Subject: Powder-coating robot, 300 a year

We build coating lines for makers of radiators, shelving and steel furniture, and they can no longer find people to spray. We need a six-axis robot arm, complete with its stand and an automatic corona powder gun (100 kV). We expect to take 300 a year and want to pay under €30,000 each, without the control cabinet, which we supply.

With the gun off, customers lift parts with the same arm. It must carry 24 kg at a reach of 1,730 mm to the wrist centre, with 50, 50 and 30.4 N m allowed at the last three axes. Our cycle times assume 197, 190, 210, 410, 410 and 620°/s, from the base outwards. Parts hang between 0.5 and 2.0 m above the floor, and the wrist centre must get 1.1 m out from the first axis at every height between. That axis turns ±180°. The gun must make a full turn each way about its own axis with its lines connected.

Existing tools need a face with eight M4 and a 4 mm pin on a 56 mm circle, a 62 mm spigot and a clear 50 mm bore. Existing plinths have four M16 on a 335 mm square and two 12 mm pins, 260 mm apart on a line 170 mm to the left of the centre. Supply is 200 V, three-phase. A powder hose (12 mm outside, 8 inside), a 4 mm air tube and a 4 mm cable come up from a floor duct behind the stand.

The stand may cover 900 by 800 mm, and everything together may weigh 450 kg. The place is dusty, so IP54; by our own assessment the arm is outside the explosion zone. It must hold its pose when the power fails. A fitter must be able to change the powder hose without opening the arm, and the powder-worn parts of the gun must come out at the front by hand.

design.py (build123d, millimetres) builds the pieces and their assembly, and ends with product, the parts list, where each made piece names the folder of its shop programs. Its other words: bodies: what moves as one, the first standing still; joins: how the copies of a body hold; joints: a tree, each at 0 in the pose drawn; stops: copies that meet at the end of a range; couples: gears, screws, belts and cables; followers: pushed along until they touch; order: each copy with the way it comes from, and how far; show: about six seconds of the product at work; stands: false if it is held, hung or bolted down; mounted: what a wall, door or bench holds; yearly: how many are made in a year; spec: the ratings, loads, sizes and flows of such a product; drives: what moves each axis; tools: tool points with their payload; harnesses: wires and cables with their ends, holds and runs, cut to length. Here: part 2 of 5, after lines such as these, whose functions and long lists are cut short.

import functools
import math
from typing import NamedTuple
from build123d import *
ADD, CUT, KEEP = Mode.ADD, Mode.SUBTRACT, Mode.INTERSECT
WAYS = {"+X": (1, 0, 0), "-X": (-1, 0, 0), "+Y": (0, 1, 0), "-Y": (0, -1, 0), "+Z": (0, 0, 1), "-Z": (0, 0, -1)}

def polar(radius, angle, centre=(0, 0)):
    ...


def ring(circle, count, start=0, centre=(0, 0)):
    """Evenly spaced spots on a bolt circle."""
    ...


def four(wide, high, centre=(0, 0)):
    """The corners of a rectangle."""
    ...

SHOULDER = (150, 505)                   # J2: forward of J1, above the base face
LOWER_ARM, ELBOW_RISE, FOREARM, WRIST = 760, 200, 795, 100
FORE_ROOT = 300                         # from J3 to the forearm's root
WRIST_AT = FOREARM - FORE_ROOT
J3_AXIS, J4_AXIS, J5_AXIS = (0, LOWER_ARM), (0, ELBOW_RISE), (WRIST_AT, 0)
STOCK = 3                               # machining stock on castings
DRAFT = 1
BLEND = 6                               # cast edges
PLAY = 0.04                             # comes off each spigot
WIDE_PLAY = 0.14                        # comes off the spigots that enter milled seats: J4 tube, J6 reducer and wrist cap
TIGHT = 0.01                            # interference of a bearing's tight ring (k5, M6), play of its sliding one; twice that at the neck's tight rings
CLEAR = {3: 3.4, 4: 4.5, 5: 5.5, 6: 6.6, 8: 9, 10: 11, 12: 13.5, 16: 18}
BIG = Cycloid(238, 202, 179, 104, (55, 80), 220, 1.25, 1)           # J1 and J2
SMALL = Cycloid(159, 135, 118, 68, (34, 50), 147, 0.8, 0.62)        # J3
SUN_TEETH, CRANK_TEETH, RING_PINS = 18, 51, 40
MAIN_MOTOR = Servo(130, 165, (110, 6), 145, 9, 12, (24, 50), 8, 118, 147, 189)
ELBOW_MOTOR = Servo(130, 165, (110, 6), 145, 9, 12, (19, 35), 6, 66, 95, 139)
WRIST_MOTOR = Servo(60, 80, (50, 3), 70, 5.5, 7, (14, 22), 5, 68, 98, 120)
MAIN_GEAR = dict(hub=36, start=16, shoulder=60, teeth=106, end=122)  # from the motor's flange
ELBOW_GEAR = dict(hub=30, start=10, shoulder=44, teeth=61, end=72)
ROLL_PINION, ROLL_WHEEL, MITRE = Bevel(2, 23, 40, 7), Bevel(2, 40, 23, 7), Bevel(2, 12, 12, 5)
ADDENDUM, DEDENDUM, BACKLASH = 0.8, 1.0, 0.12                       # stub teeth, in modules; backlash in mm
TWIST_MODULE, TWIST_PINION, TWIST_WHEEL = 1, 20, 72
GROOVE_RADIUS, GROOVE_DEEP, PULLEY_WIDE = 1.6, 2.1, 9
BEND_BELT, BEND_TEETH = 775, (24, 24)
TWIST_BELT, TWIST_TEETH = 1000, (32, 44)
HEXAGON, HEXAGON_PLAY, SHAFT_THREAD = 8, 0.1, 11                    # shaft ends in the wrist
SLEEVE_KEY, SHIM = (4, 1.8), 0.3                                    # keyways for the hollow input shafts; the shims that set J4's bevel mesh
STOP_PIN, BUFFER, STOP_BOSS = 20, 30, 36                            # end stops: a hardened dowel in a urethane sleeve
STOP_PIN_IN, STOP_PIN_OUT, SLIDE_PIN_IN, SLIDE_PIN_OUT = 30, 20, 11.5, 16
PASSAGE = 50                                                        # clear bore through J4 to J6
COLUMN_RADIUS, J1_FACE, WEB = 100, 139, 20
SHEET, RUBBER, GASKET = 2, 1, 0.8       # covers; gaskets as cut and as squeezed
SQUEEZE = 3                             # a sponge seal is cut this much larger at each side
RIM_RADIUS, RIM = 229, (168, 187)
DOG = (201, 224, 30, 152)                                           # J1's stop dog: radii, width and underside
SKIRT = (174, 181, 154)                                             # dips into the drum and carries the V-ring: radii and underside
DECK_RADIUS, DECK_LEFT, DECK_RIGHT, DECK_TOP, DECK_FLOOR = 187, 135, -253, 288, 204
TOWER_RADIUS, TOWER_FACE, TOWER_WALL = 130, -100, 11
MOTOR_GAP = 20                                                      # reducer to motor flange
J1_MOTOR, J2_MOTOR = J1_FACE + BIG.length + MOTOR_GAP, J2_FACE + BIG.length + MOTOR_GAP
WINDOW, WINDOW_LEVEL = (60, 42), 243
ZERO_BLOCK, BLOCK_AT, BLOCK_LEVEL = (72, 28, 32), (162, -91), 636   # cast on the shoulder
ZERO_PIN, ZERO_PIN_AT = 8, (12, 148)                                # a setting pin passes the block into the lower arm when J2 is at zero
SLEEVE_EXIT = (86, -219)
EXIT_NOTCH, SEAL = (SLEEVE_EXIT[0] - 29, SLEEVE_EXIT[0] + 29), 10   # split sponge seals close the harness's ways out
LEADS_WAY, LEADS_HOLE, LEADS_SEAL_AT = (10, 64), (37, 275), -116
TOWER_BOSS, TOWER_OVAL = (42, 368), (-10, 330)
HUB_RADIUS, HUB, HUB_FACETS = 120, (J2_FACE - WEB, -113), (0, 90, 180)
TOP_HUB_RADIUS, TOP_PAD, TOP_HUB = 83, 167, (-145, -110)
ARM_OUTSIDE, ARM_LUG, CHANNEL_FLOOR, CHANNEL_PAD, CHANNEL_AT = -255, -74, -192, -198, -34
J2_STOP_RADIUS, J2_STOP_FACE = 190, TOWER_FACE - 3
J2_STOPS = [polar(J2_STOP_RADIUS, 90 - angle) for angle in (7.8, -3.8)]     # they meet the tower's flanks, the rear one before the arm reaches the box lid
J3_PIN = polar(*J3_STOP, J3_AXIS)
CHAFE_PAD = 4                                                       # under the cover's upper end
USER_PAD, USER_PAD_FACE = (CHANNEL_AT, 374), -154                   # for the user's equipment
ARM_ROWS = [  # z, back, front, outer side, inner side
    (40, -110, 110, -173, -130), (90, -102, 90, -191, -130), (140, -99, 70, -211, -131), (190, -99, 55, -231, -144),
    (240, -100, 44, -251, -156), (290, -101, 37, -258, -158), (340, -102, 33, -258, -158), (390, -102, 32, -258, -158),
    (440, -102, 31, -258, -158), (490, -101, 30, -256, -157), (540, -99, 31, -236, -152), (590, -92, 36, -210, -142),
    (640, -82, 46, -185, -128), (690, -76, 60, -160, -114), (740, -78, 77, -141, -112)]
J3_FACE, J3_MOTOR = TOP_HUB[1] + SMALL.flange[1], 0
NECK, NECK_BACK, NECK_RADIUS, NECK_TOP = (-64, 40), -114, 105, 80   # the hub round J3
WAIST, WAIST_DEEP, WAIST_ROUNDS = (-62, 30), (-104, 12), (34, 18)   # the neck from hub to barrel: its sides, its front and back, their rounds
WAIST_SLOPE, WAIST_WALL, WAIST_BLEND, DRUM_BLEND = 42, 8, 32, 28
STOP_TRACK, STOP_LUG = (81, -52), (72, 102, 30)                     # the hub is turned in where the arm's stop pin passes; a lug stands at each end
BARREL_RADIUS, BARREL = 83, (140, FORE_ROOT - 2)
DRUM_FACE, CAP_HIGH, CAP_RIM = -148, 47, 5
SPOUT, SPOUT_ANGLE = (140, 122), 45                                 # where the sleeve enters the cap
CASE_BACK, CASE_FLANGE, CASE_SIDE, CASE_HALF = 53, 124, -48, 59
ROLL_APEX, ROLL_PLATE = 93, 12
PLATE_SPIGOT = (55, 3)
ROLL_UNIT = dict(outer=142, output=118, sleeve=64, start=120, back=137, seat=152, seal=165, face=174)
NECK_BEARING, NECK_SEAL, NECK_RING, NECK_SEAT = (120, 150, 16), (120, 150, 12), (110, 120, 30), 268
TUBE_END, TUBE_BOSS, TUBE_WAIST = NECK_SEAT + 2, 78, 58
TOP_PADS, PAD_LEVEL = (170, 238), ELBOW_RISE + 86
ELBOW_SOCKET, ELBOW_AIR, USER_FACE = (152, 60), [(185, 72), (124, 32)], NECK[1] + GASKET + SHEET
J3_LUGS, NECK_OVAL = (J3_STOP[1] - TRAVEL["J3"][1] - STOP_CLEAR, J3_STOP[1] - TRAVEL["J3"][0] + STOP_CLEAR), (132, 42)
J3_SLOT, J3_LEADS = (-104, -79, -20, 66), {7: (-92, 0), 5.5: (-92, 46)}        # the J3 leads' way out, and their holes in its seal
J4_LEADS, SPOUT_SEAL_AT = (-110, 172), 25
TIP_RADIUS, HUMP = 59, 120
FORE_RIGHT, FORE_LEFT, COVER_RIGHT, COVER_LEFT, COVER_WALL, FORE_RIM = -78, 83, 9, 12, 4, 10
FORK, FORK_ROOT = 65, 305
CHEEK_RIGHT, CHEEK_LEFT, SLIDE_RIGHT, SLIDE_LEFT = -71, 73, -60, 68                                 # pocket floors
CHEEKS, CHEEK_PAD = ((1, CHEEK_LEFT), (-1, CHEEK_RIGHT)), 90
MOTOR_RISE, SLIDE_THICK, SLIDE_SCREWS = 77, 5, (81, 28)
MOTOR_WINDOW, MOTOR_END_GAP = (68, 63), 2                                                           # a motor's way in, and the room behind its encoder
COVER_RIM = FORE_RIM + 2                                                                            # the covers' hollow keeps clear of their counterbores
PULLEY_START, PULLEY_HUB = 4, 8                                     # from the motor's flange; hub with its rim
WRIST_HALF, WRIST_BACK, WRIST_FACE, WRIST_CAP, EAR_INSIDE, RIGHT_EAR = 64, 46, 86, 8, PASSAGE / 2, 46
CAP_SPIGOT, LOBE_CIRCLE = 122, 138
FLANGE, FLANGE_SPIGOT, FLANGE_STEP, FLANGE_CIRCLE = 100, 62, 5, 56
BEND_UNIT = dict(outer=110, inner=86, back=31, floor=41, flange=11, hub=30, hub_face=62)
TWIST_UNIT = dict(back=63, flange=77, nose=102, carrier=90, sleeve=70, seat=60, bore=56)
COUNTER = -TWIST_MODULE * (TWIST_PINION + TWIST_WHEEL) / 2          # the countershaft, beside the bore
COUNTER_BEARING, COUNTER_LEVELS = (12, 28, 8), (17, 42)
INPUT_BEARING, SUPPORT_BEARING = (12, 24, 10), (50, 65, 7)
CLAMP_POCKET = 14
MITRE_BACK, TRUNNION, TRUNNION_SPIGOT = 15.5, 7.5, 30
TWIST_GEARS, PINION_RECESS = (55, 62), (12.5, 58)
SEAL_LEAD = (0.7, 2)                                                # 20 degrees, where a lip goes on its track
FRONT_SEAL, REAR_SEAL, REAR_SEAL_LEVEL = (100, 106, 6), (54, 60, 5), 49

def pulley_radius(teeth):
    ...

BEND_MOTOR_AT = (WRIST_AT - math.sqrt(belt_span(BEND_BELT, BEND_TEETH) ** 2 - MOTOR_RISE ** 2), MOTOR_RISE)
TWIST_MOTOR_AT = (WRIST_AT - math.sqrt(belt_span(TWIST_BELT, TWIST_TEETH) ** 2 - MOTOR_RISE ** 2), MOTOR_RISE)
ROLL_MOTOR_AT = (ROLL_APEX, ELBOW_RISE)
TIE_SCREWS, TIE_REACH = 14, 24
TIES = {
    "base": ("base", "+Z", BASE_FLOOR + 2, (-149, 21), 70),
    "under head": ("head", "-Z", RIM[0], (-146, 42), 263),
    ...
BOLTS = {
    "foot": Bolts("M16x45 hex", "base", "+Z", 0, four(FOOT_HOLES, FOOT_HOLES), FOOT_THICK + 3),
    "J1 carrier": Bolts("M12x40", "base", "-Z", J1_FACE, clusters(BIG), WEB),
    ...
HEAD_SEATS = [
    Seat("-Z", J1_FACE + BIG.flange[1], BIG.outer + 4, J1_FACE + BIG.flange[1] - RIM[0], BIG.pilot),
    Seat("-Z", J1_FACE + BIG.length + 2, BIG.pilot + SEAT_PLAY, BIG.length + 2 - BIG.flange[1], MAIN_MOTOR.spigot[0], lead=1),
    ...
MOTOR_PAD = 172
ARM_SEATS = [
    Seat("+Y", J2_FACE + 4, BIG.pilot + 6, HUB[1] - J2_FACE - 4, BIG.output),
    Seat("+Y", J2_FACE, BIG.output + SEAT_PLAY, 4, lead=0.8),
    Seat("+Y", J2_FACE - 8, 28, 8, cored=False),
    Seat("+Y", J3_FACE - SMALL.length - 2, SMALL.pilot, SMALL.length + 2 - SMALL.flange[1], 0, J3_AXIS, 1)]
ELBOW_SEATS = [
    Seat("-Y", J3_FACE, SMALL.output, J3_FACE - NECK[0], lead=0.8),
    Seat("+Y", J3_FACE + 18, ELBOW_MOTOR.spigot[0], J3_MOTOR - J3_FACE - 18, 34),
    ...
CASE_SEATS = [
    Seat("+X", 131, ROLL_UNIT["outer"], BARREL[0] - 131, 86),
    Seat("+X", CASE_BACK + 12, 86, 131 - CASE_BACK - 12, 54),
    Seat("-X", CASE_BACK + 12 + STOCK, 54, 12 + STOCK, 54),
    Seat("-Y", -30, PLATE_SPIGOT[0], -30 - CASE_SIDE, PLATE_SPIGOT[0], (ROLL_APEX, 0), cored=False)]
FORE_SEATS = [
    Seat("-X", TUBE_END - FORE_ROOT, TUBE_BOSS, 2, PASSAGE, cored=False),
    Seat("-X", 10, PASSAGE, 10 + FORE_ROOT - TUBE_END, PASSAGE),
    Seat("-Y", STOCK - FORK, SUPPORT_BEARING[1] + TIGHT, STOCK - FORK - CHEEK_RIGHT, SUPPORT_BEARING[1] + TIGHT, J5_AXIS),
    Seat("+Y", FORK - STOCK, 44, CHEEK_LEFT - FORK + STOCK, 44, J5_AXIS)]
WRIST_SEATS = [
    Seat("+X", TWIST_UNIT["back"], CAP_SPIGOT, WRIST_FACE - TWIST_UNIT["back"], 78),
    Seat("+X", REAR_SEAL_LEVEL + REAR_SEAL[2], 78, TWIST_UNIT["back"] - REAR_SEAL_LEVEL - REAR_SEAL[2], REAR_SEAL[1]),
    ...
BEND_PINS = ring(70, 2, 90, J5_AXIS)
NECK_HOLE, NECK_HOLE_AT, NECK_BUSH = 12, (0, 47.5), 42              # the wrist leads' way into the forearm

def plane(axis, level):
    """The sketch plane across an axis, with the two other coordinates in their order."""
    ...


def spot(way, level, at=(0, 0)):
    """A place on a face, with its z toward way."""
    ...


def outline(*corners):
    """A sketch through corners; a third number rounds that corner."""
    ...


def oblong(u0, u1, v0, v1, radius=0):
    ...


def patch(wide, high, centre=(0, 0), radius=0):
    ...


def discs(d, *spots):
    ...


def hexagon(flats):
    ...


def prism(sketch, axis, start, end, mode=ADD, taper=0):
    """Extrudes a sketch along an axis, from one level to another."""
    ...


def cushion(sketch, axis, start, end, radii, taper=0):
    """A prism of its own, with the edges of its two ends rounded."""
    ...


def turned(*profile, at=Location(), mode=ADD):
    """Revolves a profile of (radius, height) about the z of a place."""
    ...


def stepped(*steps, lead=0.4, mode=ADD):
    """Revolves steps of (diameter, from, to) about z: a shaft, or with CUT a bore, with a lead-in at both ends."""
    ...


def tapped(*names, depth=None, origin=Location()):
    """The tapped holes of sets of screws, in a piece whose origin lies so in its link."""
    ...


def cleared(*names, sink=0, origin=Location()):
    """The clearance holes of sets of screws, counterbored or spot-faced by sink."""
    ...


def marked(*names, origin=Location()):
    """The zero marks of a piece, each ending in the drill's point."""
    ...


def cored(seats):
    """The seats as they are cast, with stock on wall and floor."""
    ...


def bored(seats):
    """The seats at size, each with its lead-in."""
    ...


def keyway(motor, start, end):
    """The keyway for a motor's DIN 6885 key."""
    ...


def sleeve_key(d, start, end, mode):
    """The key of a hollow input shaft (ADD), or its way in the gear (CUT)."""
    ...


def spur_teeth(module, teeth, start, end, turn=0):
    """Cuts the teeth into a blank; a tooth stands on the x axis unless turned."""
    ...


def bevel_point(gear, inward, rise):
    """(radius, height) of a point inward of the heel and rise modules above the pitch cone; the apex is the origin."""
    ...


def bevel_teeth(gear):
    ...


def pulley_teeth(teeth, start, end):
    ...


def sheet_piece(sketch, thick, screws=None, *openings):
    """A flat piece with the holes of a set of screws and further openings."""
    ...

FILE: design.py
def make_tie_bracket():
    """A tongue with a waist, round which the harness is tied"""
    half = [(-6, 13, 3), (7, 13, 3), (13, 6, 2), (TIE_REACH + 5, 6, 1), (TIE_REACH + 5, 9, 1), (TIE_REACH + 9, 9, 2)]
    return sheet_piece(outline(*half, *[(u, -v, r) for u, v, r in half[::-1]]), SHEET, None, discs(CLEAR[4], *ring(TIE_SCREWS, 2, 90)))


# ======== Turning head

def tangent(centre, radius, point, side):
    """The angle at which a line from a point touches a circle."""
    du, dv = point[0] - centre[0], point[1] - centre[1]
    return math.degrees(math.atan2(dv, du) + side * math.acos(radius / math.hypot(du, dv)))


def tower_section(y, wall):
    """The tower seen from the side: the shoulder's circle on two tangents, the front one rising from the round deck."""
    radius, level = TOWER_RADIUS - wall, DECK_TOP - 10
    front, back = (math.sqrt((DECK_RADIUS - 8) ** 2 - y ** 2) - wall, level), (-76 - 8 * wall, level)
    top = [polar(radius, angle, SHOULDER) for angle in (tangent(SHOULDER, radius, front, 1), 90, tangent(SHOULDER, radius, back, -1))]
    with BuildSketch() as sketch:
        with BuildLine():
            ThreePointArc(*top)
            Polyline(top[2], back, front, top[0])
        make_face()
    return plane("Y", y) * sketch.sketch


@functools.cache
def head_tower():
    """The hood that carries the shoulder, open toward the motors."""
    with BuildPart() as part:
        loft([tower_section(y, 0) for y in (TOWER_FACE, -42, 16, 74, 132)])
        fillet([edge for edge in part.faces().sort_by(Axis.Y)[0].edges() if edge.center().Z > DECK_TOP], BLEND)
        prism(outline((-52, 660), (-52, 618, 30), (DECK_LEFT - 4, DECK_TOP + 4), (DECK_LEFT - 4, 260), (200, 260), (200, 660)), "X", -200, 300, CUT)
        loft([tower_section(y, TOWER_WALL) for y in (J2_MOTOR - 10, 2, 46, 90, 134)], mode=CUT)
        prism(outline((-200, TOWER_FACE + 14), (8, TOWER_FACE + 14, 10), (53, J2_MOTOR - 9), (112, J2_MOTOR - 9, 10), (112, 140), (-200, 140)), "Z", 260, 660, CUT)
        prism(outline((20, 260), (130, 260), (165, 366, 12), (90, 384, 60), (20, 440)), "Y", TOWER_FACE + 16, 0, CUT)
    return part.part


def box_plan(wall=0):
    """The harness box, which wraps the rear and the right of the deck."""
    return outline((128 - wall, -60), (128 - wall, DECK_RIGHT - STOCK + 1.6 * wall, 4), (-118 + wall / 2, DECK_RIGHT - STOCK + 1.6 * wall, 10),
                   (-222 + wall, -100, 240), (-222 + wall, 62 - wall / 2, 70), (-118, DECK_LEFT - 2 - wall, 30), (-40, DECK_LEFT - 2 - wall), (-40, -60))


def box_hatch():
    return outline((-40, -234, 6), (-106, -234, 10), (-194, -90, 80), (-196, 40, 40), (-130, 104, 8), (-116, 90, 8), (-130, -40, 60), (-114, -156, 30))


def side_hatch():
    return oblong(-96, 110, 213, 270, 8)


@functools.cache
def head_casting():
    with BuildSketch() as deck:
        Circle(DECK_RADIUS)
        add(oblong(-200, 200, -200, DECK_LEFT), mode=KEEP)
        fillet(deck.vertices().group_by(Axis.Y)[-1], 12)
    with BuildSketch() as room:
        Circle(DECK_RADIUS - 10)
        add(oblong(-200, 200, -200, DECK_LEFT - 14), mode=KEEP)
        add(box_plan(9))
        Circle(BIG.outer / 2 + 12, mode=CUT)
        add(Rot(0, 0, -32) * oblong(100, 200, -4, 4), mode=CUT)                      # a wall parts the window's pocket from the harness
    with BuildSketch() as slot:
        with BuildLine():
            way_up = CenterArc((0, 0), 153, 174, 52)
        SlotArc(way_up, 40)
    with BuildPart() as part:
        turned((0, RIM[0]), (SKIRT[0], RIM[0]), (SKIRT[0], SKIRT[2]), (SKIRT[1], SKIRT[2], 2), (SKIRT[1], RIM[0]),
               (RIM_RADIUS, RIM[0], 2), (RIM_RADIUS, RIM[1], 4), (DECK_RADIUS + 8, RIM[1]), (DECK_RADIUS + 2, RIM[1] + 2, 6), (DECK_RADIUS - 2, RIM[1] + 8), (0, RIM[1] + 8))
        prism(oblong(*DOG[:2], -DOG[2] / 2, DOG[2] / 2, 3), "Z", DOG[3], RIM[0])
        add(cushion(discs(2 * DECK_RADIUS - 2), "Z", RIM[1], 222, (0, 12)))
        add(cushion(deck.sketch, "Z", RIM[1], DECK_TOP, (0, BLEND - 1)))
        add(cushion(box_plan(), "Z", DECK_FLOOR - 8, DECK_TOP, (0, STOCK - 0.5)))
        prism(outline((126, -100), (126, -186, 10), (-120, -186, 10), (-214, -50, 40), (-214, 50, 40), (-100, 60)), "Z", RIM[1], DECK_FLOOR - 4)
        for edge in (-146, DECK_LEFT - 1):                                           # the ears
            add(cushion(outline((90, edge), (186, edge, 12), (186, math.copysign(66, edge), 8), (160, math.copysign(40, edge), 8), (90, math.copysign(90, edge))),
                        "Z", DECK_TOP - 13, DECK_TOP + 4, (3, 3)))
            prism(oblong(104, 180, *sorted((math.copysign(82, edge), edge - math.copysign(8, edge)))), "Z", DECK_TOP + 4, DECK_TOP + 14, taper=60)
        add(head_tower())
        for boss in (discs(30, TOWER_BOSS), patch(64, 20, TOWER_OVAL, 9.5)):
            add(cushion(boss, "Y", TOWER_FACE - 6, TOWER_FACE + 2, (2, 0)))
        add(cushion(oblong(BLOCK_AT[0] - 33, BLOCK_AT[0] + 33, TOWER_FACE + 8, -54, 5), "Z", 615, BLOCK_LEVEL, (0, 3)))
        add(cushion(patch(*ZERO_BLOCK[:2], BLOCK_AT, 3), "Z", BLOCK_LEVEL - 5, BLOCK_LEVEL + ZERO_BLOCK[2], (0, 2)))
        prism(room.sketch, "Z", DECK_FLOOR, DECK_TOP - 14, CUT)
        prism(discs(28, TIES["box"][3]), "Z", DECK_FLOOR, TIES["box"][2])
        prism(oblong(SLEEVE_EXIT[0] - 15, SLEEVE_EXIT[0] + 15, 256, DECK_TOP - 10), "Y", TIES["box exit"][2], TIES["box exit"][2] + 14)
        prism(slot.sketch, "Z", RIM[0] - 1, DECK_FLOOR + 1, CUT)
        prism(box_hatch(), "Z", DECK_TOP - 15, DECK_TOP + 1, CUT)
        prism(side_hatch(), "Y", DECK_RIGHT - 5, DECK_RIGHT + 16, CUT)
        prism(oblong(*EXIT_NOTCH, DECK_RIGHT - 20, TIES["box exit"][2], 12), "Z", DECK_TOP - 19, DECK_TOP + 1, CUT)
        prism(patch(*WINDOW, (0, WINDOW_LEVEL), 9), "X", 160, 200, CUT)
        prism(outline((-104, -85, 50), (100, -85, 60), (100, 106, 80), (-104, 106, 90)), "Z", J1_MOTOR - 3, DECK_TOP + 6, CUT)
        prism(discs(MOTOR_PAD - 4), "Z", J1_MOTOR - 6, J1_MOTOR + STOCK)
        prism(discs(MOTOR_PAD - 4, SHOULDER), "Y", J2_MOTOR - 14, J2_MOTOR + STOCK)
        prism(oblong(*LEADS_WAY, J1_MOTOR - 1, DECK_TOP + 10, 5), "X", -140, -70, CUT) # the motor leads' way out
        prism(discs(28, TIES["deck"][3]), "Z", DECK_TOP - 8, TIES["deck"][2])
        prism(Pos(*TIES["head hoses"][3]) * outline((-14, -22), (14, -22), (14, 14, 13), (-14, 14, 13)), "Z", DECK_TOP - 15, TIES["head hoses"][2])
        cored(HEAD_SEATS)
    return part.part


RIM_HOLES = [polar(211, angle) for angle in (-30, 36, 68, 100)]


def make_turning_head():
    with BuildPart() as part:
        add(head_casting())
        split(bisect_by=plane("Y", DECK_RIGHT), keep=Keep.BOTTOM)
        bored(HEAD_SEATS)
        prism(discs(MOTOR_PAD - 3), "Z", J1_MOTOR, J1_MOTOR + STOCK, CUT)
        prism(discs(MOTOR_PAD, SHOULDER), "Y", J2_MOTOR, J2_MOTOR + STOCK, CUT)
        tapped("J1 case", "J2 case", "box lid", "box side", "deck plate", "under head tie", "box tie", "box exit tie", "deck tie", "head hoses tie")
        marked("J1 head", "J2 head")
        tapped("J1 motor", "J2 motor", "J1 filler", "J2 filler", depth=MOTOR_GAP)
        prism(discs(10, *RIM_HOLES), "Z", *RIM, CUT)
        prism(Pos(*SHOULDER) * discs(ZERO_PIN, ZERO_PIN_AT), "Y", HUB[1], 0, CUT)
    return part.part


def lid_outline():
    return outline((4, DECK_RIGHT + 1, 2), (-117, DECK_RIGHT + 1, 10), (-220, -99, 240), (-220, 61, 70), (-118, 131, 30), (-48, 131, 4), (-48, 106, 4),
                   (-105, 70, 40), (-105, -70, 40), (-90, -110, 40), (-90, -158, 40))


def make_box_lid():
    return sheet_piece(lid_outline(), SHEET, "box lid")


def make_box_gasket():
    return sheet_piece(lid_outline(), RUBBER, "box lid", box_hatch())


def make_side_gasket():
    return sheet_piece(oblong(-114, 127, 197, DECK_TOP, 4), RUBBER, "box side", side_hatch())


def make_exit_seal():
    """Fills the notch below the shoulder's sleeve; like the other seals it is slit with a knife to go round the harness"""
    back = TIES["box exit"][2] - SHEET + SQUEEZE
    left, right = EXIT_NOTCH[0] - SQUEEZE, EXIT_NOTCH[1] + SQUEEZE
    return sheet_piece(outline((left, DECK_RIGHT), (right, DECK_RIGHT), (right, back, 9 + SQUEEZE), (left, back, 9 + SQUEEZE)), SEAL, None, discs(20, (SLEEVE_EXIT[0] - 2, -215)))


def make_leads_seal():
    """Lies under the lid, round the leads of J1 and J2"""
    left, right, floor = LEADS_WAY[0] - SQUEEZE, LEADS_WAY[1] + SQUEEZE, J1_MOTOR - 2
    return sheet_piece(outline((left, floor, 6), (right, floor, 6), (right, DECK_TOP), (left, DECK_TOP)), SEAL, None, discs(13, LEADS_HOLE))


def make_box_side():
    return sheet_piece(outline((-114, 197, 4), (127, 197, 4), (127, 291, 4), (50, 308, 20), (0, 288, 20), (-114, 288, 4)), SHEET, "box side")


def make_deck_plate():
    return sheet_piece(patch(112, 54, (58, 258), 4), SHEET, "deck plate")


# ======== Lower arm

@functools.cache
def arm_casting():
    with BuildPart() as channel:                                                     # the harness lies in it
        loft([plane("Z", z) * oblong(back + 23, front - 23, -290, floor, 8) for (z, back, front, _, _), floor in zip(
            ARM_ROWS, (-176, -176, -178, -184, -190, *[CHANNEL_FLOOR] * 5, -188, -176, -160, -148, -146))])
    with BuildSketch() as stop_boss:
        with BuildLine():
            between = RadiusArc(*J2_STOPS, -J2_STOP_RADIUS)
        SlotArc(between, STOP_BOSS)
    with BuildPart() as part:
        loft([plane("Z", z) * oblong(back, front, outer, inner, 11) for z, back, front, outer, inner in ARM_ROWS])
        add(channel.part, mode=CUT)
        loft([plane("Z", z) * oblong(back + 10, front - 10, floor, inner - 8, 6) for (z, back, front, _, inner), floor in zip(
            ARM_ROWS[2:12], (-170, -176, -182, *[CHANNEL_FLOOR + 8] * 5, -180, -168))], mode=CUT)
        turned((0, HUB[0]), (HUB_RADIUS - 16, HUB[0], 10), (HUB_RADIUS - 1, HUB[0] + 10, 10), (HUB_RADIUS, HUB[1]), (0, HUB[1]), at=spot("+Y", 0))
        for angle in HUB_FACETS:
            add(Rot(0, angle, 0) * cushion(outline((HUB_RADIUS - 20, HUB[0] - 1), (HUB_RADIUS + 1, HUB[0] - 1), (HUB_RADIUS + 1, HUB[0] + 23)), "Z", -39, 39, (0, 0)), mode=CUT)
        turned((0, TOP_HUB[0]), (TOP_HUB_RADIUS - 1, TOP_HUB[0], 9), (TOP_HUB_RADIUS, TOP_HUB[1] + STOCK), (0, TOP_HUB[1] + STOCK), at=spot("+Y", 0, J3_AXIS))
        add(cushion(oblong(-56, 48, 100, 210, 18), "Y", -160, HUB[1] - 2, (0, 4)))      # the pad for the stops of J2
        prism(stop_boss.sketch, "Y", HUB[1] - 10, J2_STOP_FACE)
        add(cushion(oblong(J3_PIN[0] - 17, J3_PIN[0] + 17, 602, J3_PIN[1] + 17, 16.5), "Y", -146, ARM_LUG, (0, 2)))      # the lug for that of J3
        prism(oblong(-66, 14, 148, 232, 14), "Y", -200, -168, CUT)                     # core windows
        prism(discs(58, (CHANNEL_AT, 308), (CHANNEL_AT, 440)), "Y", -172, -150, CUT)
        prism(discs(28, TIES["arm low"][3], TIES["arm high"][3]), "Y", CHANNEL_FLOOR + 4, CHANNEL_PAD)
        prism(patch(68, 20, USER_PAD, 9.5) + discs(28, USER_PAD), "Y", -172, USER_PAD_FACE)
        cored(ARM_SEATS)
    return part.part


def make_lower_arm():
    with BuildPart() as part:
        add(arm_casting())
        split(bisect_by=plane("Y", ARM_OUTSIDE), keep=Keep.BOTTOM)
        prism(discs(TOP_PAD, J3_AXIS), "Y", TOP_HUB[1], ARM_LUG, CUT)
        bored(ARM_SEATS)
        cleared("J2 carrier", sink=30)
        cleared("J3 case", sink=45)
        tapped("arm cover", "arm low tie", "arm high tie", "arm hoses tie")
        prism(discs(6, *ring(48, 2, 0, USER_PAD)), "Y", USER_PAD_FACE - 12, USER_PAD_FACE, CUT)
        prism(discs(STOP_PIN, *J2_STOPS), "Y", J2_STOP_FACE - STOP_PIN_IN - 2, J2_STOP_FACE, CUT)
        prism(discs(STOP_PIN, J3_PIN), "Y", ARM_LUG - STOP_PIN_IN - 2, ARM_LUG, CUT)
        prism(discs(ZERO_PIN, ZERO_PIN_AT), "Y", HUB[1] - 18, HUB[1], CUT)
        marked("J2 arm", "J3 arm")
        tapped("J2 drain", "J3 drain", depth=WEB)
    return part.part


def make_arm_cover():
    return sheet_piece(outline((-92, 240, 6), (36, 246, 6), (24, 340, 300), (23, 490, 60), (12, 542, 8), (-80, 546, 8), (-94, 490, 60)), SHEET, "arm cover",
                       discs(CLEAR[4], *BOLTS["chafe pad"].spots))


def make_chafe_pad():
    """Keeps the elbow's sleeve off the cover's edge"""
    return sheet_piece(patch(56, 34, (CHANNEL_AT, 528), 6), CHAFE_PAD, None, discs(4, *BOLTS["chafe pad"].spots))


# ======== Elbow housing

def drum_outline(inset=0):
    """The cable drum on the housing's right, and its cap."""
    return outline((143 + inset, 109 + inset, 62 - inset), (290 - inset, 109 + inset, 62 - inset),
                   (290 - inset, 281 - inset, 60 - inset), (143 + inset, 281 - inset, max(30 - inset, 12)))


def on_spout(sketch):
    """Lays a sketch along the sleeve's way into the cap."""
    return Pos(*SPOUT) * Rot(0, 0, SPOUT_ANGLE) * sketch


def user_hatch():
    return outline((108, 12, 5), (134, 12, 8), (200, 62, 5), (200, 87, 10), (108, 87, 12))


def waist(wall=0):
    """The round-edged neck that rises from the hub to the barrel; with a wall, its hollow."""
    (right, left), (front, back) = ((low + wall, high - wall) for low, high in (WAIST, WAIST_DEEP))
    (nose, nape), (run, lift) = (radius - wall for radius in WAIST_ROUNDS), polar(1, WAIST_SLOPE)
    with BuildPart() as part:
        extrude(Plane((0, 0, 0), WAYS["+Y"], (run, 0, lift)) * outline((right, front, nose), (left, front, nose), (left, back, nape), (right, back, nape)), 480)
        split(bisect_by=plane("Z", ELBOW_RISE), keep=Keep.BOTTOM)
    return part.part


def elbow_crown():
    """Neck, barrel and cable drum, blended into each other."""
    back, front = BARREL[0] - STOCK, BARREL[1] + STOCK
    with BuildPart() as part:
        add(waist())
        prism(discs(2 * BARREL_RADIUS, J4_AXIS), "X", 0, 500)
        fillet(part.edges(Select.NEW), WAIST_BLEND)
        prism(drum_outline(), "Y", -10, DRUM_FACE - STOCK)
        fillet(part.edges(Select.NEW), DRUM_BLEND)
        prism(patch(900, 900), "X", back, front, KEEP)
        add(waist().split(plane("X", back), Keep.BOTTOM))
    return part.part


def user_outline(more=0):
    """The plate for the user's socket and air ports; its boss is larger by more."""
    with BuildSketch() as sketch:
        add(outline((102, -10, 6), (156, 2, 24), (186, 42, 40), (222, 58, 14), (203, 99, 8), (102, 99, 6)))
        if more:
            offset(amount=more)
    return sketch.sketch


def elbow_hub():
    """Round J3, with a flat top and a square corner for the motor's leads."""
    radius, level = STOP_TRACK
    with BuildPart() as part:
        turned((0, NECK[0]), (radius + 1, NECK[0], 1.5), (radius + 1, level - 1), (NECK_RADIUS, level + 22, 20),
               (NECK_RADIUS, NECK[1]), (0, NECK[1]), at=spot("+Y", 0))
        add(cushion(oblong(NECK_BACK, 0, -34, 2 * NECK_TOP, 14), "Y", level + 2, NECK[1], (BLEND, 0)))
        prism(oblong(NECK_BACK, 200, -200, NECK_TOP, BLEND - 1), "Y", *NECK, KEEP)
        fillet(part.faces().sort_by(Axis.Y)[-1].edges(), 4)
    return part.part


@functools.cache
def elbow_skin():
    radius, level = STOP_TRACK
    track = outline((radius, NECK[0] - 1), (radius, level), (radius + 40, level + 44), (radius + 40, NECK[0] - 1))
    inner, outer, long = STOP_LUG
    with BuildPart() as part:
        add(elbow_crown())
        revolve(Rot(0, -J3_LUGS[1] - 3, 0) * track, Axis.Y, 60, mode=CUT)
        add(elbow_hub())
        for angle, side in zip(J3_LUGS, (-1, 1)):
            lug = outline((inner, 0), (outer, 0, 4), (outer, side * long / 2, 8), (inner, side * long * 1.5))
            add(cushion(Rot(0, 0, angle) * lug, "Y", ARM_LUG + 3, level + 15, (3, 3)))
        add(cushion(user_outline(3), "Y", -6, NECK[1], (0, 2.5)))
        add(cushion(patch(34, 24, NECK_OVAL, 11.5), "Y", NECK[0] - 2.5, WAIST[0] + 2, (2, 0)))
        for x in TOP_PADS:                                                           # for the user's equipment
            add(cushion(patch(34, 136, (x, 0), 16), "Z", ELBOW_RISE + 40, PAD_LEVEL, (0, 1.5), 6))
        prism(patch(24, 84, (TOP_PADS[1], ELBOW_RISE), 11), "Y", 60, BARREL_RADIUS + 2)
        prism(discs(28, TIES["hoses"][3]), "Z", 6 - NECK_RADIUS, TIES["hoses"][2])
    return part.part


@functools.cache
def elbow_casting():
    with BuildPart() as room:                                                        # the neck's hollow
        add(waist(WAIST_WALL))
        prism(outline((80, -22), (130, -40), (248, -40), (248, 160), (184, 160), (184, 106, 10), (80, 106)), "Y", *NECK, KEEP)
    with BuildPart() as way:                                                         # the J3 leads' way round the hub
        turned((61, STOP_TRACK[1], 3), (STOP_TRACK[0] - 7, STOP_TRACK[1], 3), (NECK_RADIUS - 7, STOP_TRACK[1] + 24, 12), (NECK_RADIUS - 7, J3_MOTOR - 12, 4),
               (82, J3_MOTOR - 12, 4), (80, J3_MOTOR - 21, 3), (61, J3_MOTOR - 21, 3), at=spot("+Y", 0))
        prism(oblong(-120, 120, -120, 20), "Y", *NECK, KEEP)
        prism(oblong(J3_SLOT[0], -70, *J3_SLOT[2:], 8), "Y", STOP_TRACK[1] + 9, J3_MOTOR - 20)
    with BuildPart() as part:
        add(elbow_skin())
        turned((0, ROLL_UNIT["face"]), (75, ROLL_UNIT["face"], 4), (75, NECK_SEAT - 9, 3), (70, NECK_SEAT - 5), (70, NECK_SEAT + 5), (0, NECK_SEAT + 5),
               at=spot("+X", 0, J4_AXIS), mode=CUT)
        prism(oblong(180, 252, 130, 241, 16), "Y", -20, -100, CUT)
        prism(drum_outline(12), "Y", -BARREL_RADIUS - 2, DRUM_FACE - STOCK, CUT)
        prism(on_spout(oblong(10, 46, -16, 16, 4)), "Y", -BARREL_RADIUS, DRUM_FACE)
        prism(on_spout(oblong(-10, 60, -29, 29)), "Y", TIES["spout"][2], DRUM_FACE - STOCK, CUT)
        add(room.part, mode=CUT)
        add(way.part, mode=CUT)
        prism(oblong(*J3_SLOT, 8), "Y", J3_MOTOR - 22, NECK[1] + 1, CUT)
        prism(discs(NECK_HOLE, J4_LEADS), "X", 135, 160, CUT)                          # the J4 leads' way out
        prism(user_hatch(), "Y", 0, NECK[1] + 1, CUT)
        prism(motor_pocket(-STOCK), "Y", J3_MOTOR + STOCK, NECK[1] + 1, CUT)
        cored(ELBOW_SEATS)
    return part.part


def motor_pocket(more=0):
    return patch(138 + 2 * more, 138 + 2 * more, radius=24 + more)


def make_elbow_housing():
    with BuildPart() as part:
        add(elbow_casting())
        split(bisect_by=plane("Y", DRUM_FACE), keep=Keep.BOTTOM)
        split(bisect_by=plane("X", BARREL[1]), keep=Keep.BOTTOM)
        prism(discs(2 * BARREL_RADIUS + 2, J4_AXIS), "X", 100, BARREL[0], CUT)
        prism(motor_pocket(), "Y", J3_MOTOR, NECK[1] + 1, CUT)
        bored(ELBOW_SEATS)
        cleared("J3 carrier")
        tapped("J3 motor", "J4 unit", "gear case", "cap", "user plate", "spout tie", "drum tie", "hoses tie")
        tapped("J3 filler", depth=28)
        marked("J3 elbow", "J4 elbow")
        prism(discs(6, *[(x, y) for x in TOP_PADS for y in (-52, 52)]), "Z", PAD_LEVEL - 12, PAD_LEVEL, CUT)
    return part.part


CAP_AT = Pos(0, DRUM_FACE - GASKET)


def cap_mouth():
    heading = polar(1, SPOUT_ANGLE)
    return Plane((SPOUT[0], 0, SPOUT[1]), (heading[1], 0, -heading[0]), (heading[0], 0, heading[1])).offset(-6)


@functools.cache
def cap_skin():
    """A tapering cap with a hood over the sleeve; its joint face is y = 0."""
    with BuildPart() as dome:
        loft([plane("Y", -4) * drum_outline(9), plane("Y", -CAP_HIGH) * drum_outline(27)])
        fillet(dome.faces().sort_by(Axis.Y)[0].edges(), 9)
    with BuildPart() as part:
        prism(drum_outline(), "Y", STOCK, -CAP_RIM - 0.5, taper=2)
        add(dome.part)
        extrude(cap_mouth() * outline((-34, STOCK), (34, STOCK), (32, 2 - CAP_HIGH, 28), (-32, 2 - CAP_HIGH, 28)), 70)
    return part.part


@functools.cache
def cap_casting():
    with BuildPart() as part:
        add(cap_skin())
        loft([plane("Y", STOCK) * drum_outline(12), plane("Y", -CAP_HIGH + 5) * drum_outline(31)], mode=CUT)
        extrude(cap_mouth() * outline((-29, STOCK), (29, STOCK), (27, 6.5 - CAP_HIGH, 24), (-27, 6.5 - CAP_HIGH, 24)), 80, mode=CUT)
    return part.part


def make_elbow_cap():
    with BuildPart() as part:
        add(cap_casting())
        split(bisect_by=plane("Y", 0))
        cleared("cap", sink=12, origin=CAP_AT)
    return part.part


def make_cap_gasket():
    return sheet_piece(drum_outline(), RUBBER, "cap", drum_outline(12), on_spout(oblong(-10, 60, -29, 29)))


def make_spout_seal():
    """Fills the hood behind the sleeve's tie"""
    floor, roof, half = TIES["spout"][2] - CAP_AT.position.Y - SHEET + SQUEEZE, 6.5 - CAP_HIGH - SQUEEZE, 29 + SQUEEZE
    return sheet_piece(outline((-half, floor), (half, floor), (half, 0), (half - 2, roof, 24 + SQUEEZE), (2 - half, roof, 24 + SQUEEZE), (-half, 0)),
                       SEAL, None, discs(20, (0, -9)))


@functools.cache
def gear_case_casting():
    """Holds the bevel pair of J4; its x axis is that of J4."""
    with BuildPart() as part:
        prism(outline((CASE_SIDE - STOCK, -CASE_HALF, 5), (52, -CASE_HALF, 48), (52, CASE_HALF, 48), (CASE_SIDE - STOCK, CASE_HALF, 5)),
              "X", CASE_FLANGE, CASE_BACK - STOCK, taper=DRAFT)
        prism(discs(2 * BARREL_RADIUS), "X", BARREL[0] + STOCK, CASE_FLANGE, taper=DRAFT)
        cored(CASE_SEATS)
    return part.part


def make_gear_case():
    origin = Pos(0, 0, ELBOW_RISE)
    with BuildPart() as part:
        add(gear_case_casting())
        split(bisect_by=plane("X", CASE_BACK))
        split(bisect_by=plane("X", BARREL[0]), keep=Keep.BOTTOM)
        prism(oblong(0, CASE_FLANGE, -70, 70), "Y", CASE_SIDE, CASE_SIDE - 10, CUT)
        bored(CASE_SEATS)
        cleared("gear case", origin=origin)
        tapped("guide tube", "J4 plate", origin=origin)
        tapped("J4 filler", "J4 drain", depth=20, origin=origin)
    return part.part


def make_user_plate():
    return sheet_piece(user_outline(), SHEET, "user plate", discs(28, ELBOW_SOCKET), discs(17, *ELBOW_AIR))


def make_user_gasket():
    return sheet_piece(user_outline(), RUBBER, "user plate", user_hatch())


def make_slot_seal():
    """Closes the slot beside the J3 motor"""
    x0, x1, z0, z1 = J3_SLOT
    return sheet_piece(oblong(x0 - SQUEEZE, x1 + SQUEEZE, z0 - SQUEEZE, z1 + SQUEEZE, 8 + SQUEEZE), SEAL, None, *[discs(d, at) for d, at in J3_LEADS.items()])

# ======== Forearm

def fore_outline(inset=0):
    """The arched side of the forearm, and of its covers."""
    crown, arch = (216, HUMP), (190, 14)
    upper, lower = (polar(TIP_RADIUS, tangent(J5_AXIS, TIP_RADIUS, point, side), J5_AXIS) for point, side in ((crown, -1), (arch, 1)))
    corners = [(*arch, 260), (60, -24, 80), (1, -24, 26), (1, 80, 20), (48, HUMP, 24), (*crown, 400)]
    with BuildSketch() as sketch:
        with BuildLine():
            ThreePointArc(upper, (WRIST_AT + TIP_RADIUS, 0), lower)
            Polyline(lower, *[corner[:2] for corner in corners], upper)
        make_face()
        for u, v, radius in corners:
            fillet(sketch.vertices().sort_by_distance((u, v, 0))[0], radius)
        if inset:
            offset(amount=-inset)
    return sketch.sketch


def slide_pad(at):
    """The machined pad on which a motor's slide plate moves"""
    return patch(104, 63, at, 9)


@functools.cache
def fore_casting():
    neck = NECK_SEAT - FORE_ROOT
    with BuildPart() as chin:
        prism(discs(154), "X", 1, 130)
        prism(outline((0, -80), (18, -80), (92, -18, 120), (130, 2), (0, 2)), "Y", -80, 80, KEEP)
    with BuildSketch() as fork:
        with Locations((FORK_ROOT + 82, 0)):
            Ellipse(82, FORK + 0.5)
        add(oblong(FORK_ROOT + 74, 600, -FORK - 1, FORK + 1))
    with BuildPart() as pockets:                                                     # the belts' rooms
        prism(fore_outline(FORE_RIM), "Y", FORE_RIGHT - STOCK, FORE_LEFT + STOCK)
        prism(outline((0, SLIDE_RIGHT + 1), (230, SLIDE_RIGHT + 1), (330, CHEEK_RIGHT), (600, CHEEK_RIGHT),
                      (600, CHEEK_LEFT), (330, CHEEK_LEFT), (250, SLIDE_LEFT - 1), (0, SLIDE_LEFT - 1)), "Z", -80, 130, CUT)
        prism(slide_pad(BEND_MOTOR_AT), "Y", 0, SLIDE_LEFT + 2, CUT)
        prism(slide_pad(TWIST_MOTOR_AT), "Y", 0, SLIDE_RIGHT - 2, CUT)
    underside = outline((-52, -52, 50), (52, -52, 50), (52, 14, 10), (22, 36, 6), (-22, 36, 6), (-52, 14, 10))
    with BuildPart() as part:
        prism(fore_outline(), "Y", FORE_RIGHT - STOCK, FORE_LEFT + STOCK)
        add(chin.part)
        prism(discs(NECK_RING[1] - 2), "X", neck - STOCK, 2)
        add(pockets.part, mode=CUT)
        prism(underside, "X", 10, 262, CUT)                                          # open below; its roof flares where the gun's lines slide on it
        loft([plane("X", x) * Pos(0, rise) * underside for x, rise in ((244, 0), (252, 1.2), (255.5, 4.5), (256.5, 12))], ruled=True, mode=CUT)
        loft([plane("X", x) * oblong(-half, half, -110, top, 26) for x, half, top in ((256, 54, 103), (330, 63, 87), (384, FORK + 0.8, 76))], ruled=True, mode=CUT)
        prism(fork.sketch, "Z", -80, 130, CUT)
        with BuildPart(mode=CUT):                                                    # the motors' room
            prism(outline((-52, 22), (-24, 41, 8), (24, 41, 8), (52, 22), (60, 22), (60, 113, 5), (-52, 113, 5)), "X", 10, 250)
            prism(fore_outline(7), "Y", -60, 70, KEEP)
        prism(patch(*MOTOR_WINDOW, BEND_MOTOR_AT, 4), "Y", SLIDE_LEFT - WRIST_MOTOR.encoder - MOTOR_END_GAP, SLIDE_LEFT + 3, CUT)
        prism(patch(*MOTOR_WINDOW, TWIST_MOTOR_AT, 4), "Y", SLIDE_RIGHT - 3, SLIDE_LEFT + 3, CUT)
        prism(outline((16, 46, 5), (56, 46, 5), (56, 104, 5), (16, 74, 5)), "Y", 50, SLIDE_LEFT, CUT)      # windows to the plugs
        prism(oblong(170, 246, 48, 100, 8), "Y", SLIDE_RIGHT - 4, -45, CUT)
        prism(discs(20, (330, -62), (330, 64)), "Z", 86, 100)                          # bosses for a hose guide
        for side, cheek in CHEEKS:                                                   # pads on both faces of each cheek
            prism(discs(CHEEK_PAD, J5_AXIS), "Y", side * (FORK - 2), cheek + 2 * side)
        cored(FORE_SEATS)
    return part.part


def make_forearm():
    neck, shoulder = NECK_SEAT - FORE_ROOT, NECK_SEAT - FORE_ROOT + NECK_RING[2]
    journal = NECK_RING[0] / 2 + 2 * TIGHT
    with BuildPart() as part:
        add(fore_casting())
        split(bisect_by=plane("Y", FORE_RIGHT), keep=Keep.BOTTOM)
        split(bisect_by=plane("Y", FORE_LEFT))
        turned((0, neck), (journal - 0.5, neck), (journal, neck + 0.5), (journal, shoulder), (70, shoulder), (70, neck - 5), (0, neck - 5), at=spot("+X", 0), mode=CUT)
        prism(discs(CHEEK_PAD + 2, J5_AXIS), "Y", -FORK, FORK, CUT)
        for side, cheek in CHEEKS:
            prism(discs(CHEEK_PAD + 2, J5_AXIS), "Y", cheek, cheek + STOCK * side, CUT)
        prism(slide_pad(BEND_MOTOR_AT), "Y", SLIDE_LEFT, FORE_LEFT, CUT)
        prism(slide_pad(TWIST_MOTOR_AT), "Y", SLIDE_RIGHT, FORE_RIGHT, CUT)
        bored(FORE_SEATS)
        cleared("forearm", "J5 output")
        prism(discs(NECK_HOLE, NECK_HOLE_AT), "X", neck, 12, CUT)
        prism(discs(5, *BEND_PINS), "Y", FORK, CHEEK_LEFT, CUT)
        prism(discs(8, (330, -62), (330, 64)), "Z", 90, 100, CUT)
        tapped("left cover", "right cover", "J5 slide", "J6 slide")
        marked("J4 fore", "J5 fore")
    return part.part


LEFT_COVER_AT, RIGHT_COVER_AT = Pos(0, FORE_LEFT + GASKET), Pos(0, FORE_RIGHT - GASKET)


@functools.cache
def cover_casting(high):
    """A rim with a raised panel, on the joint face y = 0; high counts along y."""
    way = math.copysign(1, high)
    with BuildPart() as part:
        add(cushion(fore_outline(), "Y", -way * 2, way * (COVER_WALL + 0.5), (0, 1), 2))
        add(cushion(fore_outline(FORE_RIM - COVER_WALL - 1), "Y", 0, high, (0, 4), 2))
        add(cushion(fore_outline(COVER_RIM), "Y", -way * 2, high - way * COVER_WALL, (0, 2), 2), mode=CUT)
    return part.part


def make_cover_gasket():
    return sheet_piece(fore_outline(), RUBBER, "left cover", fore_outline(FORE_RIM))


def make_left_cover():
    with BuildPart() as part:
        add(cover_casting(COVER_LEFT))
        split(bisect_by=plane("Y", 0), keep=Keep.BOTTOM)
        cleared("left cover", sink=COVER_LEFT, origin=LEFT_COVER_AT)
    return part.part


def make_right_cover():
    with BuildPart() as part:
        add(cover_casting(-COVER_RIGHT))
        split(bisect_by=plane("Y", 0))
        cleared("right cover", sink=COVER_RIGHT, origin=RIGHT_COVER_AT)
    return part.part


# ======== Wrist

def wrist_outline():
    """The lobed face of the wrist."""
    with BuildSketch() as sketch:
        Circle(WRIST_HALF + 3)
        with Locations(*BOLTS["wrist cap"].spots):
            Circle(6)
        fillet([v for v in sketch.vertices() if abs(math.hypot(v.X, v.Y) - WRIST_HALF - 3) < 0.01 and abs(v.Y) > 1], 8)
        Rectangle(2 * WRIST_HALF, 2 * WRIST_HALF, mode=KEEP)
    return sketch.sketch


@functools.cache
def wrist_casting():
    with BuildPart() as part:
        prism(wrist_outline(), "X", WRIST_BACK, WRIST_FACE + STOCK)
        turned((0, WRIST_BACK), (54, WRIST_BACK), (WRIST_HALF + 2.5, 56, 8), (WRIST_HALF + 2.5, 66), (78, 72), (78, 95), (0, 95), at=spot("+X", 0), mode=KEEP)
        for way, radius in ((-1, RIGHT_EAR), (1, TIP_RADIUS)):
            with BuildSketch(mode=Mode.PRIVATE) as ear:
                Circle(radius)
                add(outline((0, -44), (64, -34, 6), (64, 34, 6), (0, 44)))
            add(cushion(ear.sketch, "Y", way * EAR_INSIDE, way * (WRIST_HALF + 2), (3, 0)))
        prism(discs(14, *BOLTS["J6 drain"].spots), "Z", 50, WRIST_HALF)
        cored(WRIST_SEATS)
    return part.part


def make_wrist_body():
    with BuildPart() as part:
        add(wrist_casting())
        prism(patch(2 * WRIST_HALF, 200), "X", -100, WRIST_FACE, KEEP)
        bored(WRIST_SEATS)
        prism(discs(CLAMP_POCKET, *BOLTS["counter clamp"].spots), "X", BOLTS["counter clamp"].level, WRIST_FACE, CUT)
        tapped("J5 unit", "J6 unit", "trunnion", "counter clamp", "wrist cap", "torque arm")
        tapped("J5 filler", "J5 drain", "J6 filler", "J6 drain", depth=35)
        marked("J5 wrist")
    return part.part



def input_gear(motor, unit, sizes, screw):
    """Keyed on a motor's shaft and drawn home by an axial screw; z counts from the motor's flange."""
    with BuildPart() as part:
        stepped((sizes["hub"], sizes["start"], sizes["shoulder"]), (math.floor(unit.module * (SUN_TEETH - 2.5)), sizes["shoulder"], sizes["teeth"]),
                (unit.module * (SUN_TEETH + 2), sizes["teeth"], sizes["end"]))
        stepped((motor.shaft[0], sizes["start"], motor.shaft[1]), (CLEAR[screw], motor.shaft[1], sizes["end"] + 1), mode=CUT)
        keyway(motor, sizes["start"], motor.shaft[1] - 4)
        spur_teeth(unit.module, SUN_TEETH, sizes["teeth"], sizes["end"])
    return part.part


def make_main_input_gear():
    return input_gear(MAIN_MOTOR, BIG, MAIN_GEAR, 6)


def make_elbow_input_gear():
    return input_gear(ELBOW_MOTOR, SMALL, ELBOW_GEAR, 4)


def bevel_crown(gear):
    """The blank's profile from the axis over toe and heel."""
    points = [bevel_point(gear, inward, rise) for inward, rise in ((gear.face, -1.3), (gear.face, ADDENDUM), (0, ADDENDUM), (0, -1.3))]
    return [(0, points[1][1]), *points[1:]]


def cross_hole(d, level, angle=90):
    """A set screw's hole, from the axis outward."""
    with Locations(Pos(0, 0, level) * Rot(0, 0, angle) * Rot(0, 90, 0)):
        Cylinder(d / 2, 50, align=(Align.CENTER, Align.CENTER, Align.MIN), mode=CUT)


PINION_HUB, PINION_SCREW, PINION_FLOOR = (28, -55), -49, CASE_SIDE - ROLL_PLATE + WRIST_MOTOR.shaft[1] + SHIM
WHEEL_BACK, WHEEL_SCREW, WHEEL_FLOOR = -42, -35, ROLL_APEX - ROLL_UNIT["start"] + SHIM
INPUT_COLLAR = 14.6
PULLEY_SCREW = PULLEY_START + 3.5
PULLEY_TEETH = (PULLEY_START + PULLEY_HUB, PULLEY_START + PULLEY_HUB + PULLEY_WIDE)
INPUT_SHAFT = (MITRE_BACK, MITRE_BACK + INPUT_BEARING[2] - 0.2, COUNTER - BOLTS["J6 pulley"].level)
COUNTER_SHAFT = (COUNTER_LEVELS[0], COUNTER_LEVELS[1] + COUNTER_BEARING[2] - 0.2, BOLTS["J6 pinion"].level)
COUNTER_TURN, PINION_TURN = 180 / MITRE.teeth, 180 / TWIST_PINION


def make_roll_pinion():
    """Its thrust holds it against a shim on the end of the motor's shaft."""
    crown = bevel_crown(ROLL_PINION)
    with BuildPart() as part:
        turned(*crown, (PINION_HUB[0] / 2, crown[-1][1]), (PINION_HUB[0] / 2, PINION_HUB[1]), (0, PINION_HUB[1]))
        stepped((WRIST_MOTOR.shaft[0], PINION_HUB[1], PINION_FLOOR), (10, PINION_FLOOR, crown[0][1]), mode=CUT)
        keyway(WRIST_MOTOR, PINION_HUB[1], PINION_FLOOR - 2)
        cross_hole(4, PINION_SCREW)
        bevel_teeth(ROLL_PINION)
    return part.part


def make_roll_wheel():
    crown = bevel_crown(ROLL_WHEEL)
    with BuildPart() as part:
        turned(*crown, (crown[-1][0], WHEEL_BACK), (0, WHEEL_BACK))
        stepped((ROLL_UNIT["sleeve"], WHEEL_BACK, WHEEL_FLOOR), (56, WHEEL_FLOOR, crown[0][1]), mode=CUT)
        sleeve_key(ROLL_UNIT["sleeve"], WHEEL_BACK, WHEEL_FLOOR - 4, CUT)
        for angle in (90, 270):
            cross_hole(4, WHEEL_SCREW, angle)
        bevel_teeth(ROLL_WHEEL)
    return part.part


def mitre_shaft(collar, lengths, turn):
    """A mitre gear cut on its shaft, which ends in a hexagon."""
    crown, (shoulder, journal, end) = bevel_crown(MITRE), lengths
    radius = (INPUT_BEARING[0] + TIGHT) / 2
    with BuildPart() as part:
        turned(*crown, (crown[-1][0], 0.5 - MITRE_BACK), (collar / 2, 0.5 - MITRE_BACK), (collar / 2, -shoulder), (radius, -shoulder),
               (radius, 0.4 - journal), (radius - 0.4, -journal), (0, -journal))
        prism(Rot(0, 0, turn) * hexagon(HEXAGON - HEXAGON_PLAY), "Z", -journal, -end)
        prism(discs(4), "Z", -end, SHAFT_THREAD - end, CUT)
        bevel_teeth(MITRE)
    return part.part


def make_input_mitre():
    return mitre_shaft(INPUT_COLLAR, INPUT_SHAFT, 0)


def make_counter_mitre():
    return mitre_shaft(16, COUNTER_SHAFT, -COUNTER_TURN - PINION_TURN)


def collar(bore, outer, start, end, lead=0.3):
    with BuildPart() as part:
        stepped((outer, start, end), lead=lead)
        stepped((bore, start, end), lead=lead, mode=CUT)
    return part.part


def make_counter_spacer():
    return collar(COUNTER_BEARING[0] + 0.2, 16, COUNTER_LEVELS[0] + COUNTER_BEARING[2], COUNTER_LEVELS[1])


def make_twist_pinion():
    start = COUNTER_LEVELS[1] + COUNTER_BEARING[2]
    with BuildPart() as part:
        stepped((16.5, start, TWIST_GEARS[0]), (TWIST_MODULE * (TWIST_PINION + 2), *TWIST_GEARS))
        prism(discs(PINION_RECESS[0]), "Z", PINION_RECESS[1], TWIST_GEARS[1], CUT)
        prism(hexagon(HEXAGON), "Z", start, TWIST_GEARS[1], CUT)
        spur_teeth(TWIST_MODULE, TWIST_PINION, *TWIST_GEARS)
    return part.part


ALONG_X = spot("+X", 0)


def make_ring_gear():
    """Keyed and pressed on the hollow input shaft of J6's reducer."""
    with BuildPart() as part:
        add(collar(TWIST_UNIT["seat"], TWIST_MODULE * (TWIST_WHEEL + 2), *TWIST_GEARS))
        sleeve_key(TWIST_UNIT["seat"], *TWIST_GEARS, CUT)
        spur_teeth(TWIST_MODULE, TWIST_WHEEL, *TWIST_GEARS)
    return part.part


def make_wrist_cap():
    back, front = WRIST_FACE - 4, WRIST_FACE + WRIST_CAP
    with BuildPart() as part:
        prism(wrist_outline(), "Z", WRIST_FACE, front)
        stepped((CAP_SPIGOT - WIDE_PLAY, back, WRIST_FACE + 1))
        stepped((TWIST_UNIT["nose"] + 1, back, WRIST_FACE + 1), (FRONT_SEAL[1], WRIST_FACE + 1, front), mode=CUT)
        cleared("wrist cap", sink=5, origin=ALONG_X)
        marked("J6 cap", origin=ALONG_X)
    return part.part


def seal_lead(d, level, way):
    """Cuts the lead-in for a lip on the end of a track; the track goes on toward way, 1 or -1."""
    turned((d / 2 - SEAL_LEAD[0], level), (d / 2 + 1, level), (d / 2 + 1, level + way * SEAL_LEAD[1]), (d / 2, level + way * SEAL_LEAD[1]), mode=CUT)


FLANGE_PIN = polar(FLANGE_CIRCLE / 2, 90)


def make_tool_flange():
    with BuildPart() as part:
        stepped((REAR_SEAL[0] - PLAY, WRIST_BACK, WRIST_FACE - 2), (TWIST_UNIT["sleeve"] - PLAY, WRIST_FACE - 2, WRIST_FACE),
                (FLANGE, WRIST_FACE, WRIST - FLANGE_STEP), (FLANGE_SPIGOT - PLAY, WRIST - FLANGE_STEP, WRIST))
        stepped((PASSAGE, WRIST_BACK, WRIST), mode=CUT)
        seal_lead(REAR_SEAL[0] - PLAY, WRIST_BACK, 1)
        seal_lead(FLANGE, WRIST - FLANGE_STEP, -1)
        marked("J6 flange", origin=ALONG_X)
        tapped("J6 output", origin=ALONG_X)
        tapped("adapter", depth=8, origin=ALONG_X)
        prism(discs(4, FLANGE_PIN), "Z", WRIST - 6, WRIST, CUT)
    return part.part


def make_roll_tube():
    """Leads the torque of J4 from the strain-wave unit to the forearm."""
    face, origin = ROLL_UNIT["face"], spot("+X", -FORE_ROOT)
    waist = face + BOLTS["J4 tube"].grip
    with BuildPart() as part:
        stepped((70 - PLAY, face - 2, face), (116, face, waist), (TUBE_WAIST, waist, TUBE_END - 16), (TUBE_BOSS - WIDE_PLAY, TUBE_END - 16, TUBE_END))
        stepped((PASSAGE, face - 2, TUBE_END), mode=CUT)
        cleared("J4 tube", origin=origin)
        tapped("forearm", depth=16, origin=origin)
    return part.part


def make_guide_tube():
    """Keeps the user's hoses off the fast parts of J4; its end is the hardened track of the gear room's seal."""
    start, end = CASE_BACK - BOLTS["guide tube"].grip, ROLL_UNIT["face"] - 3
    with BuildPart() as part:
        stepped((76, start, CASE_BACK), (REAR_SEAL[0] - PLAY, CASE_BACK, end))
        stepped((PASSAGE, start, end), mode=CUT)
        seal_lead(REAR_SEAL[0] - PLAY, end, -1)
        cleared("guide tube", origin=spot("+X", 0, J4_AXIS))
    return part.part


def roll_plate_outline():
    return oblong(CASE_BACK + 2, CASE_FLANGE - 1, ELBOW_RISE - 60, ELBOW_RISE + 60, 12)


def make_roll_motor_plate():
    """Its spigot centres the motor in the gear case's bore."""
    with BuildPart() as part:
        add(sheet_piece(roll_plate_outline(), ROLL_PLATE, "J4 plate", discs(5, *BOLTS["J4 motor"].spots)))
        prism(discs(PLATE_SPIGOT[0] - PLAY, ROLL_MOTOR_AT), "Z", -PLATE_SPIGOT[1], 0)
        prism(discs(WRIST_MOTOR.spigot[0], ROLL_MOTOR_AT), "Z", -PLATE_SPIGOT[1], ROLL_PLATE, CUT)
    return part.part


def make_motor_slide():
    """Slides on its slots to tension the belt."""
    with BuildSketch() as slots:
        with Locations(*four(*SLIDE_SCREWS)):
            SlotOverall(7.5, 5)
    return sheet_piece(patch(96, WRIST_MOTOR.square, radius=9), SLIDE_THICK, None, slots.sketch,
                       discs(WRIST_MOTOR.spigot[0] + 0.5), discs(5, *ring(WRIST_MOTOR.circle, 4, 45)))


def motor_pulley(teeth, rim_outside):
    """Keyed on a wrist motor; its rim guides one edge of the belt, that of the driven pulley the other."""
    (start, end), d = PULLEY_TEETH, 2 * pulley_radius(teeth)
    with BuildPart() as part:
        if rim_outside:
            stepped((25, PULLEY_START, start), (d, start, end), (d + 4, end, end + 1), lead=0.3)
        else:
            stepped((25, PULLEY_START, start - 1), (d + 4, start - 1, start), (d, start, end), lead=0.3)
        stepped((WRIST_MOTOR.shaft[0], PULLEY_START, end + rim_outside), mode=CUT)
        keyway(WRIST_MOTOR, 0, end + 1)
        cross_hole(4, PULLEY_SCREW)
        pulley_teeth(teeth, start, end)
    return part.part


def make_bend_motor_pulley():
    return motor_pulley(BEND_TEETH[0], True)


def make_twist_motor_pulley():
    return motor_pulley(TWIST_TEETH[0], False)


def make_bend_pulley():
    (start, end), d, face = (SLIDE_LEFT + z for z in PULLEY_TEETH), 2 * pulley_radius(BEND_TEETH[1]), BEND_UNIT["hub_face"]
    with BuildPart() as part:
        stepped((10 - PLAY, face - 2, face), (BEND_UNIT["hub"] - 1, face, start - 1), (d + 4, start - 1, start), (d, start, end), lead=0.3)
        cleared("J5 pulley", sink=10, origin=spot("+Y", 0))
        pulley_teeth(BEND_TEETH[1], start, end)
    return part.part
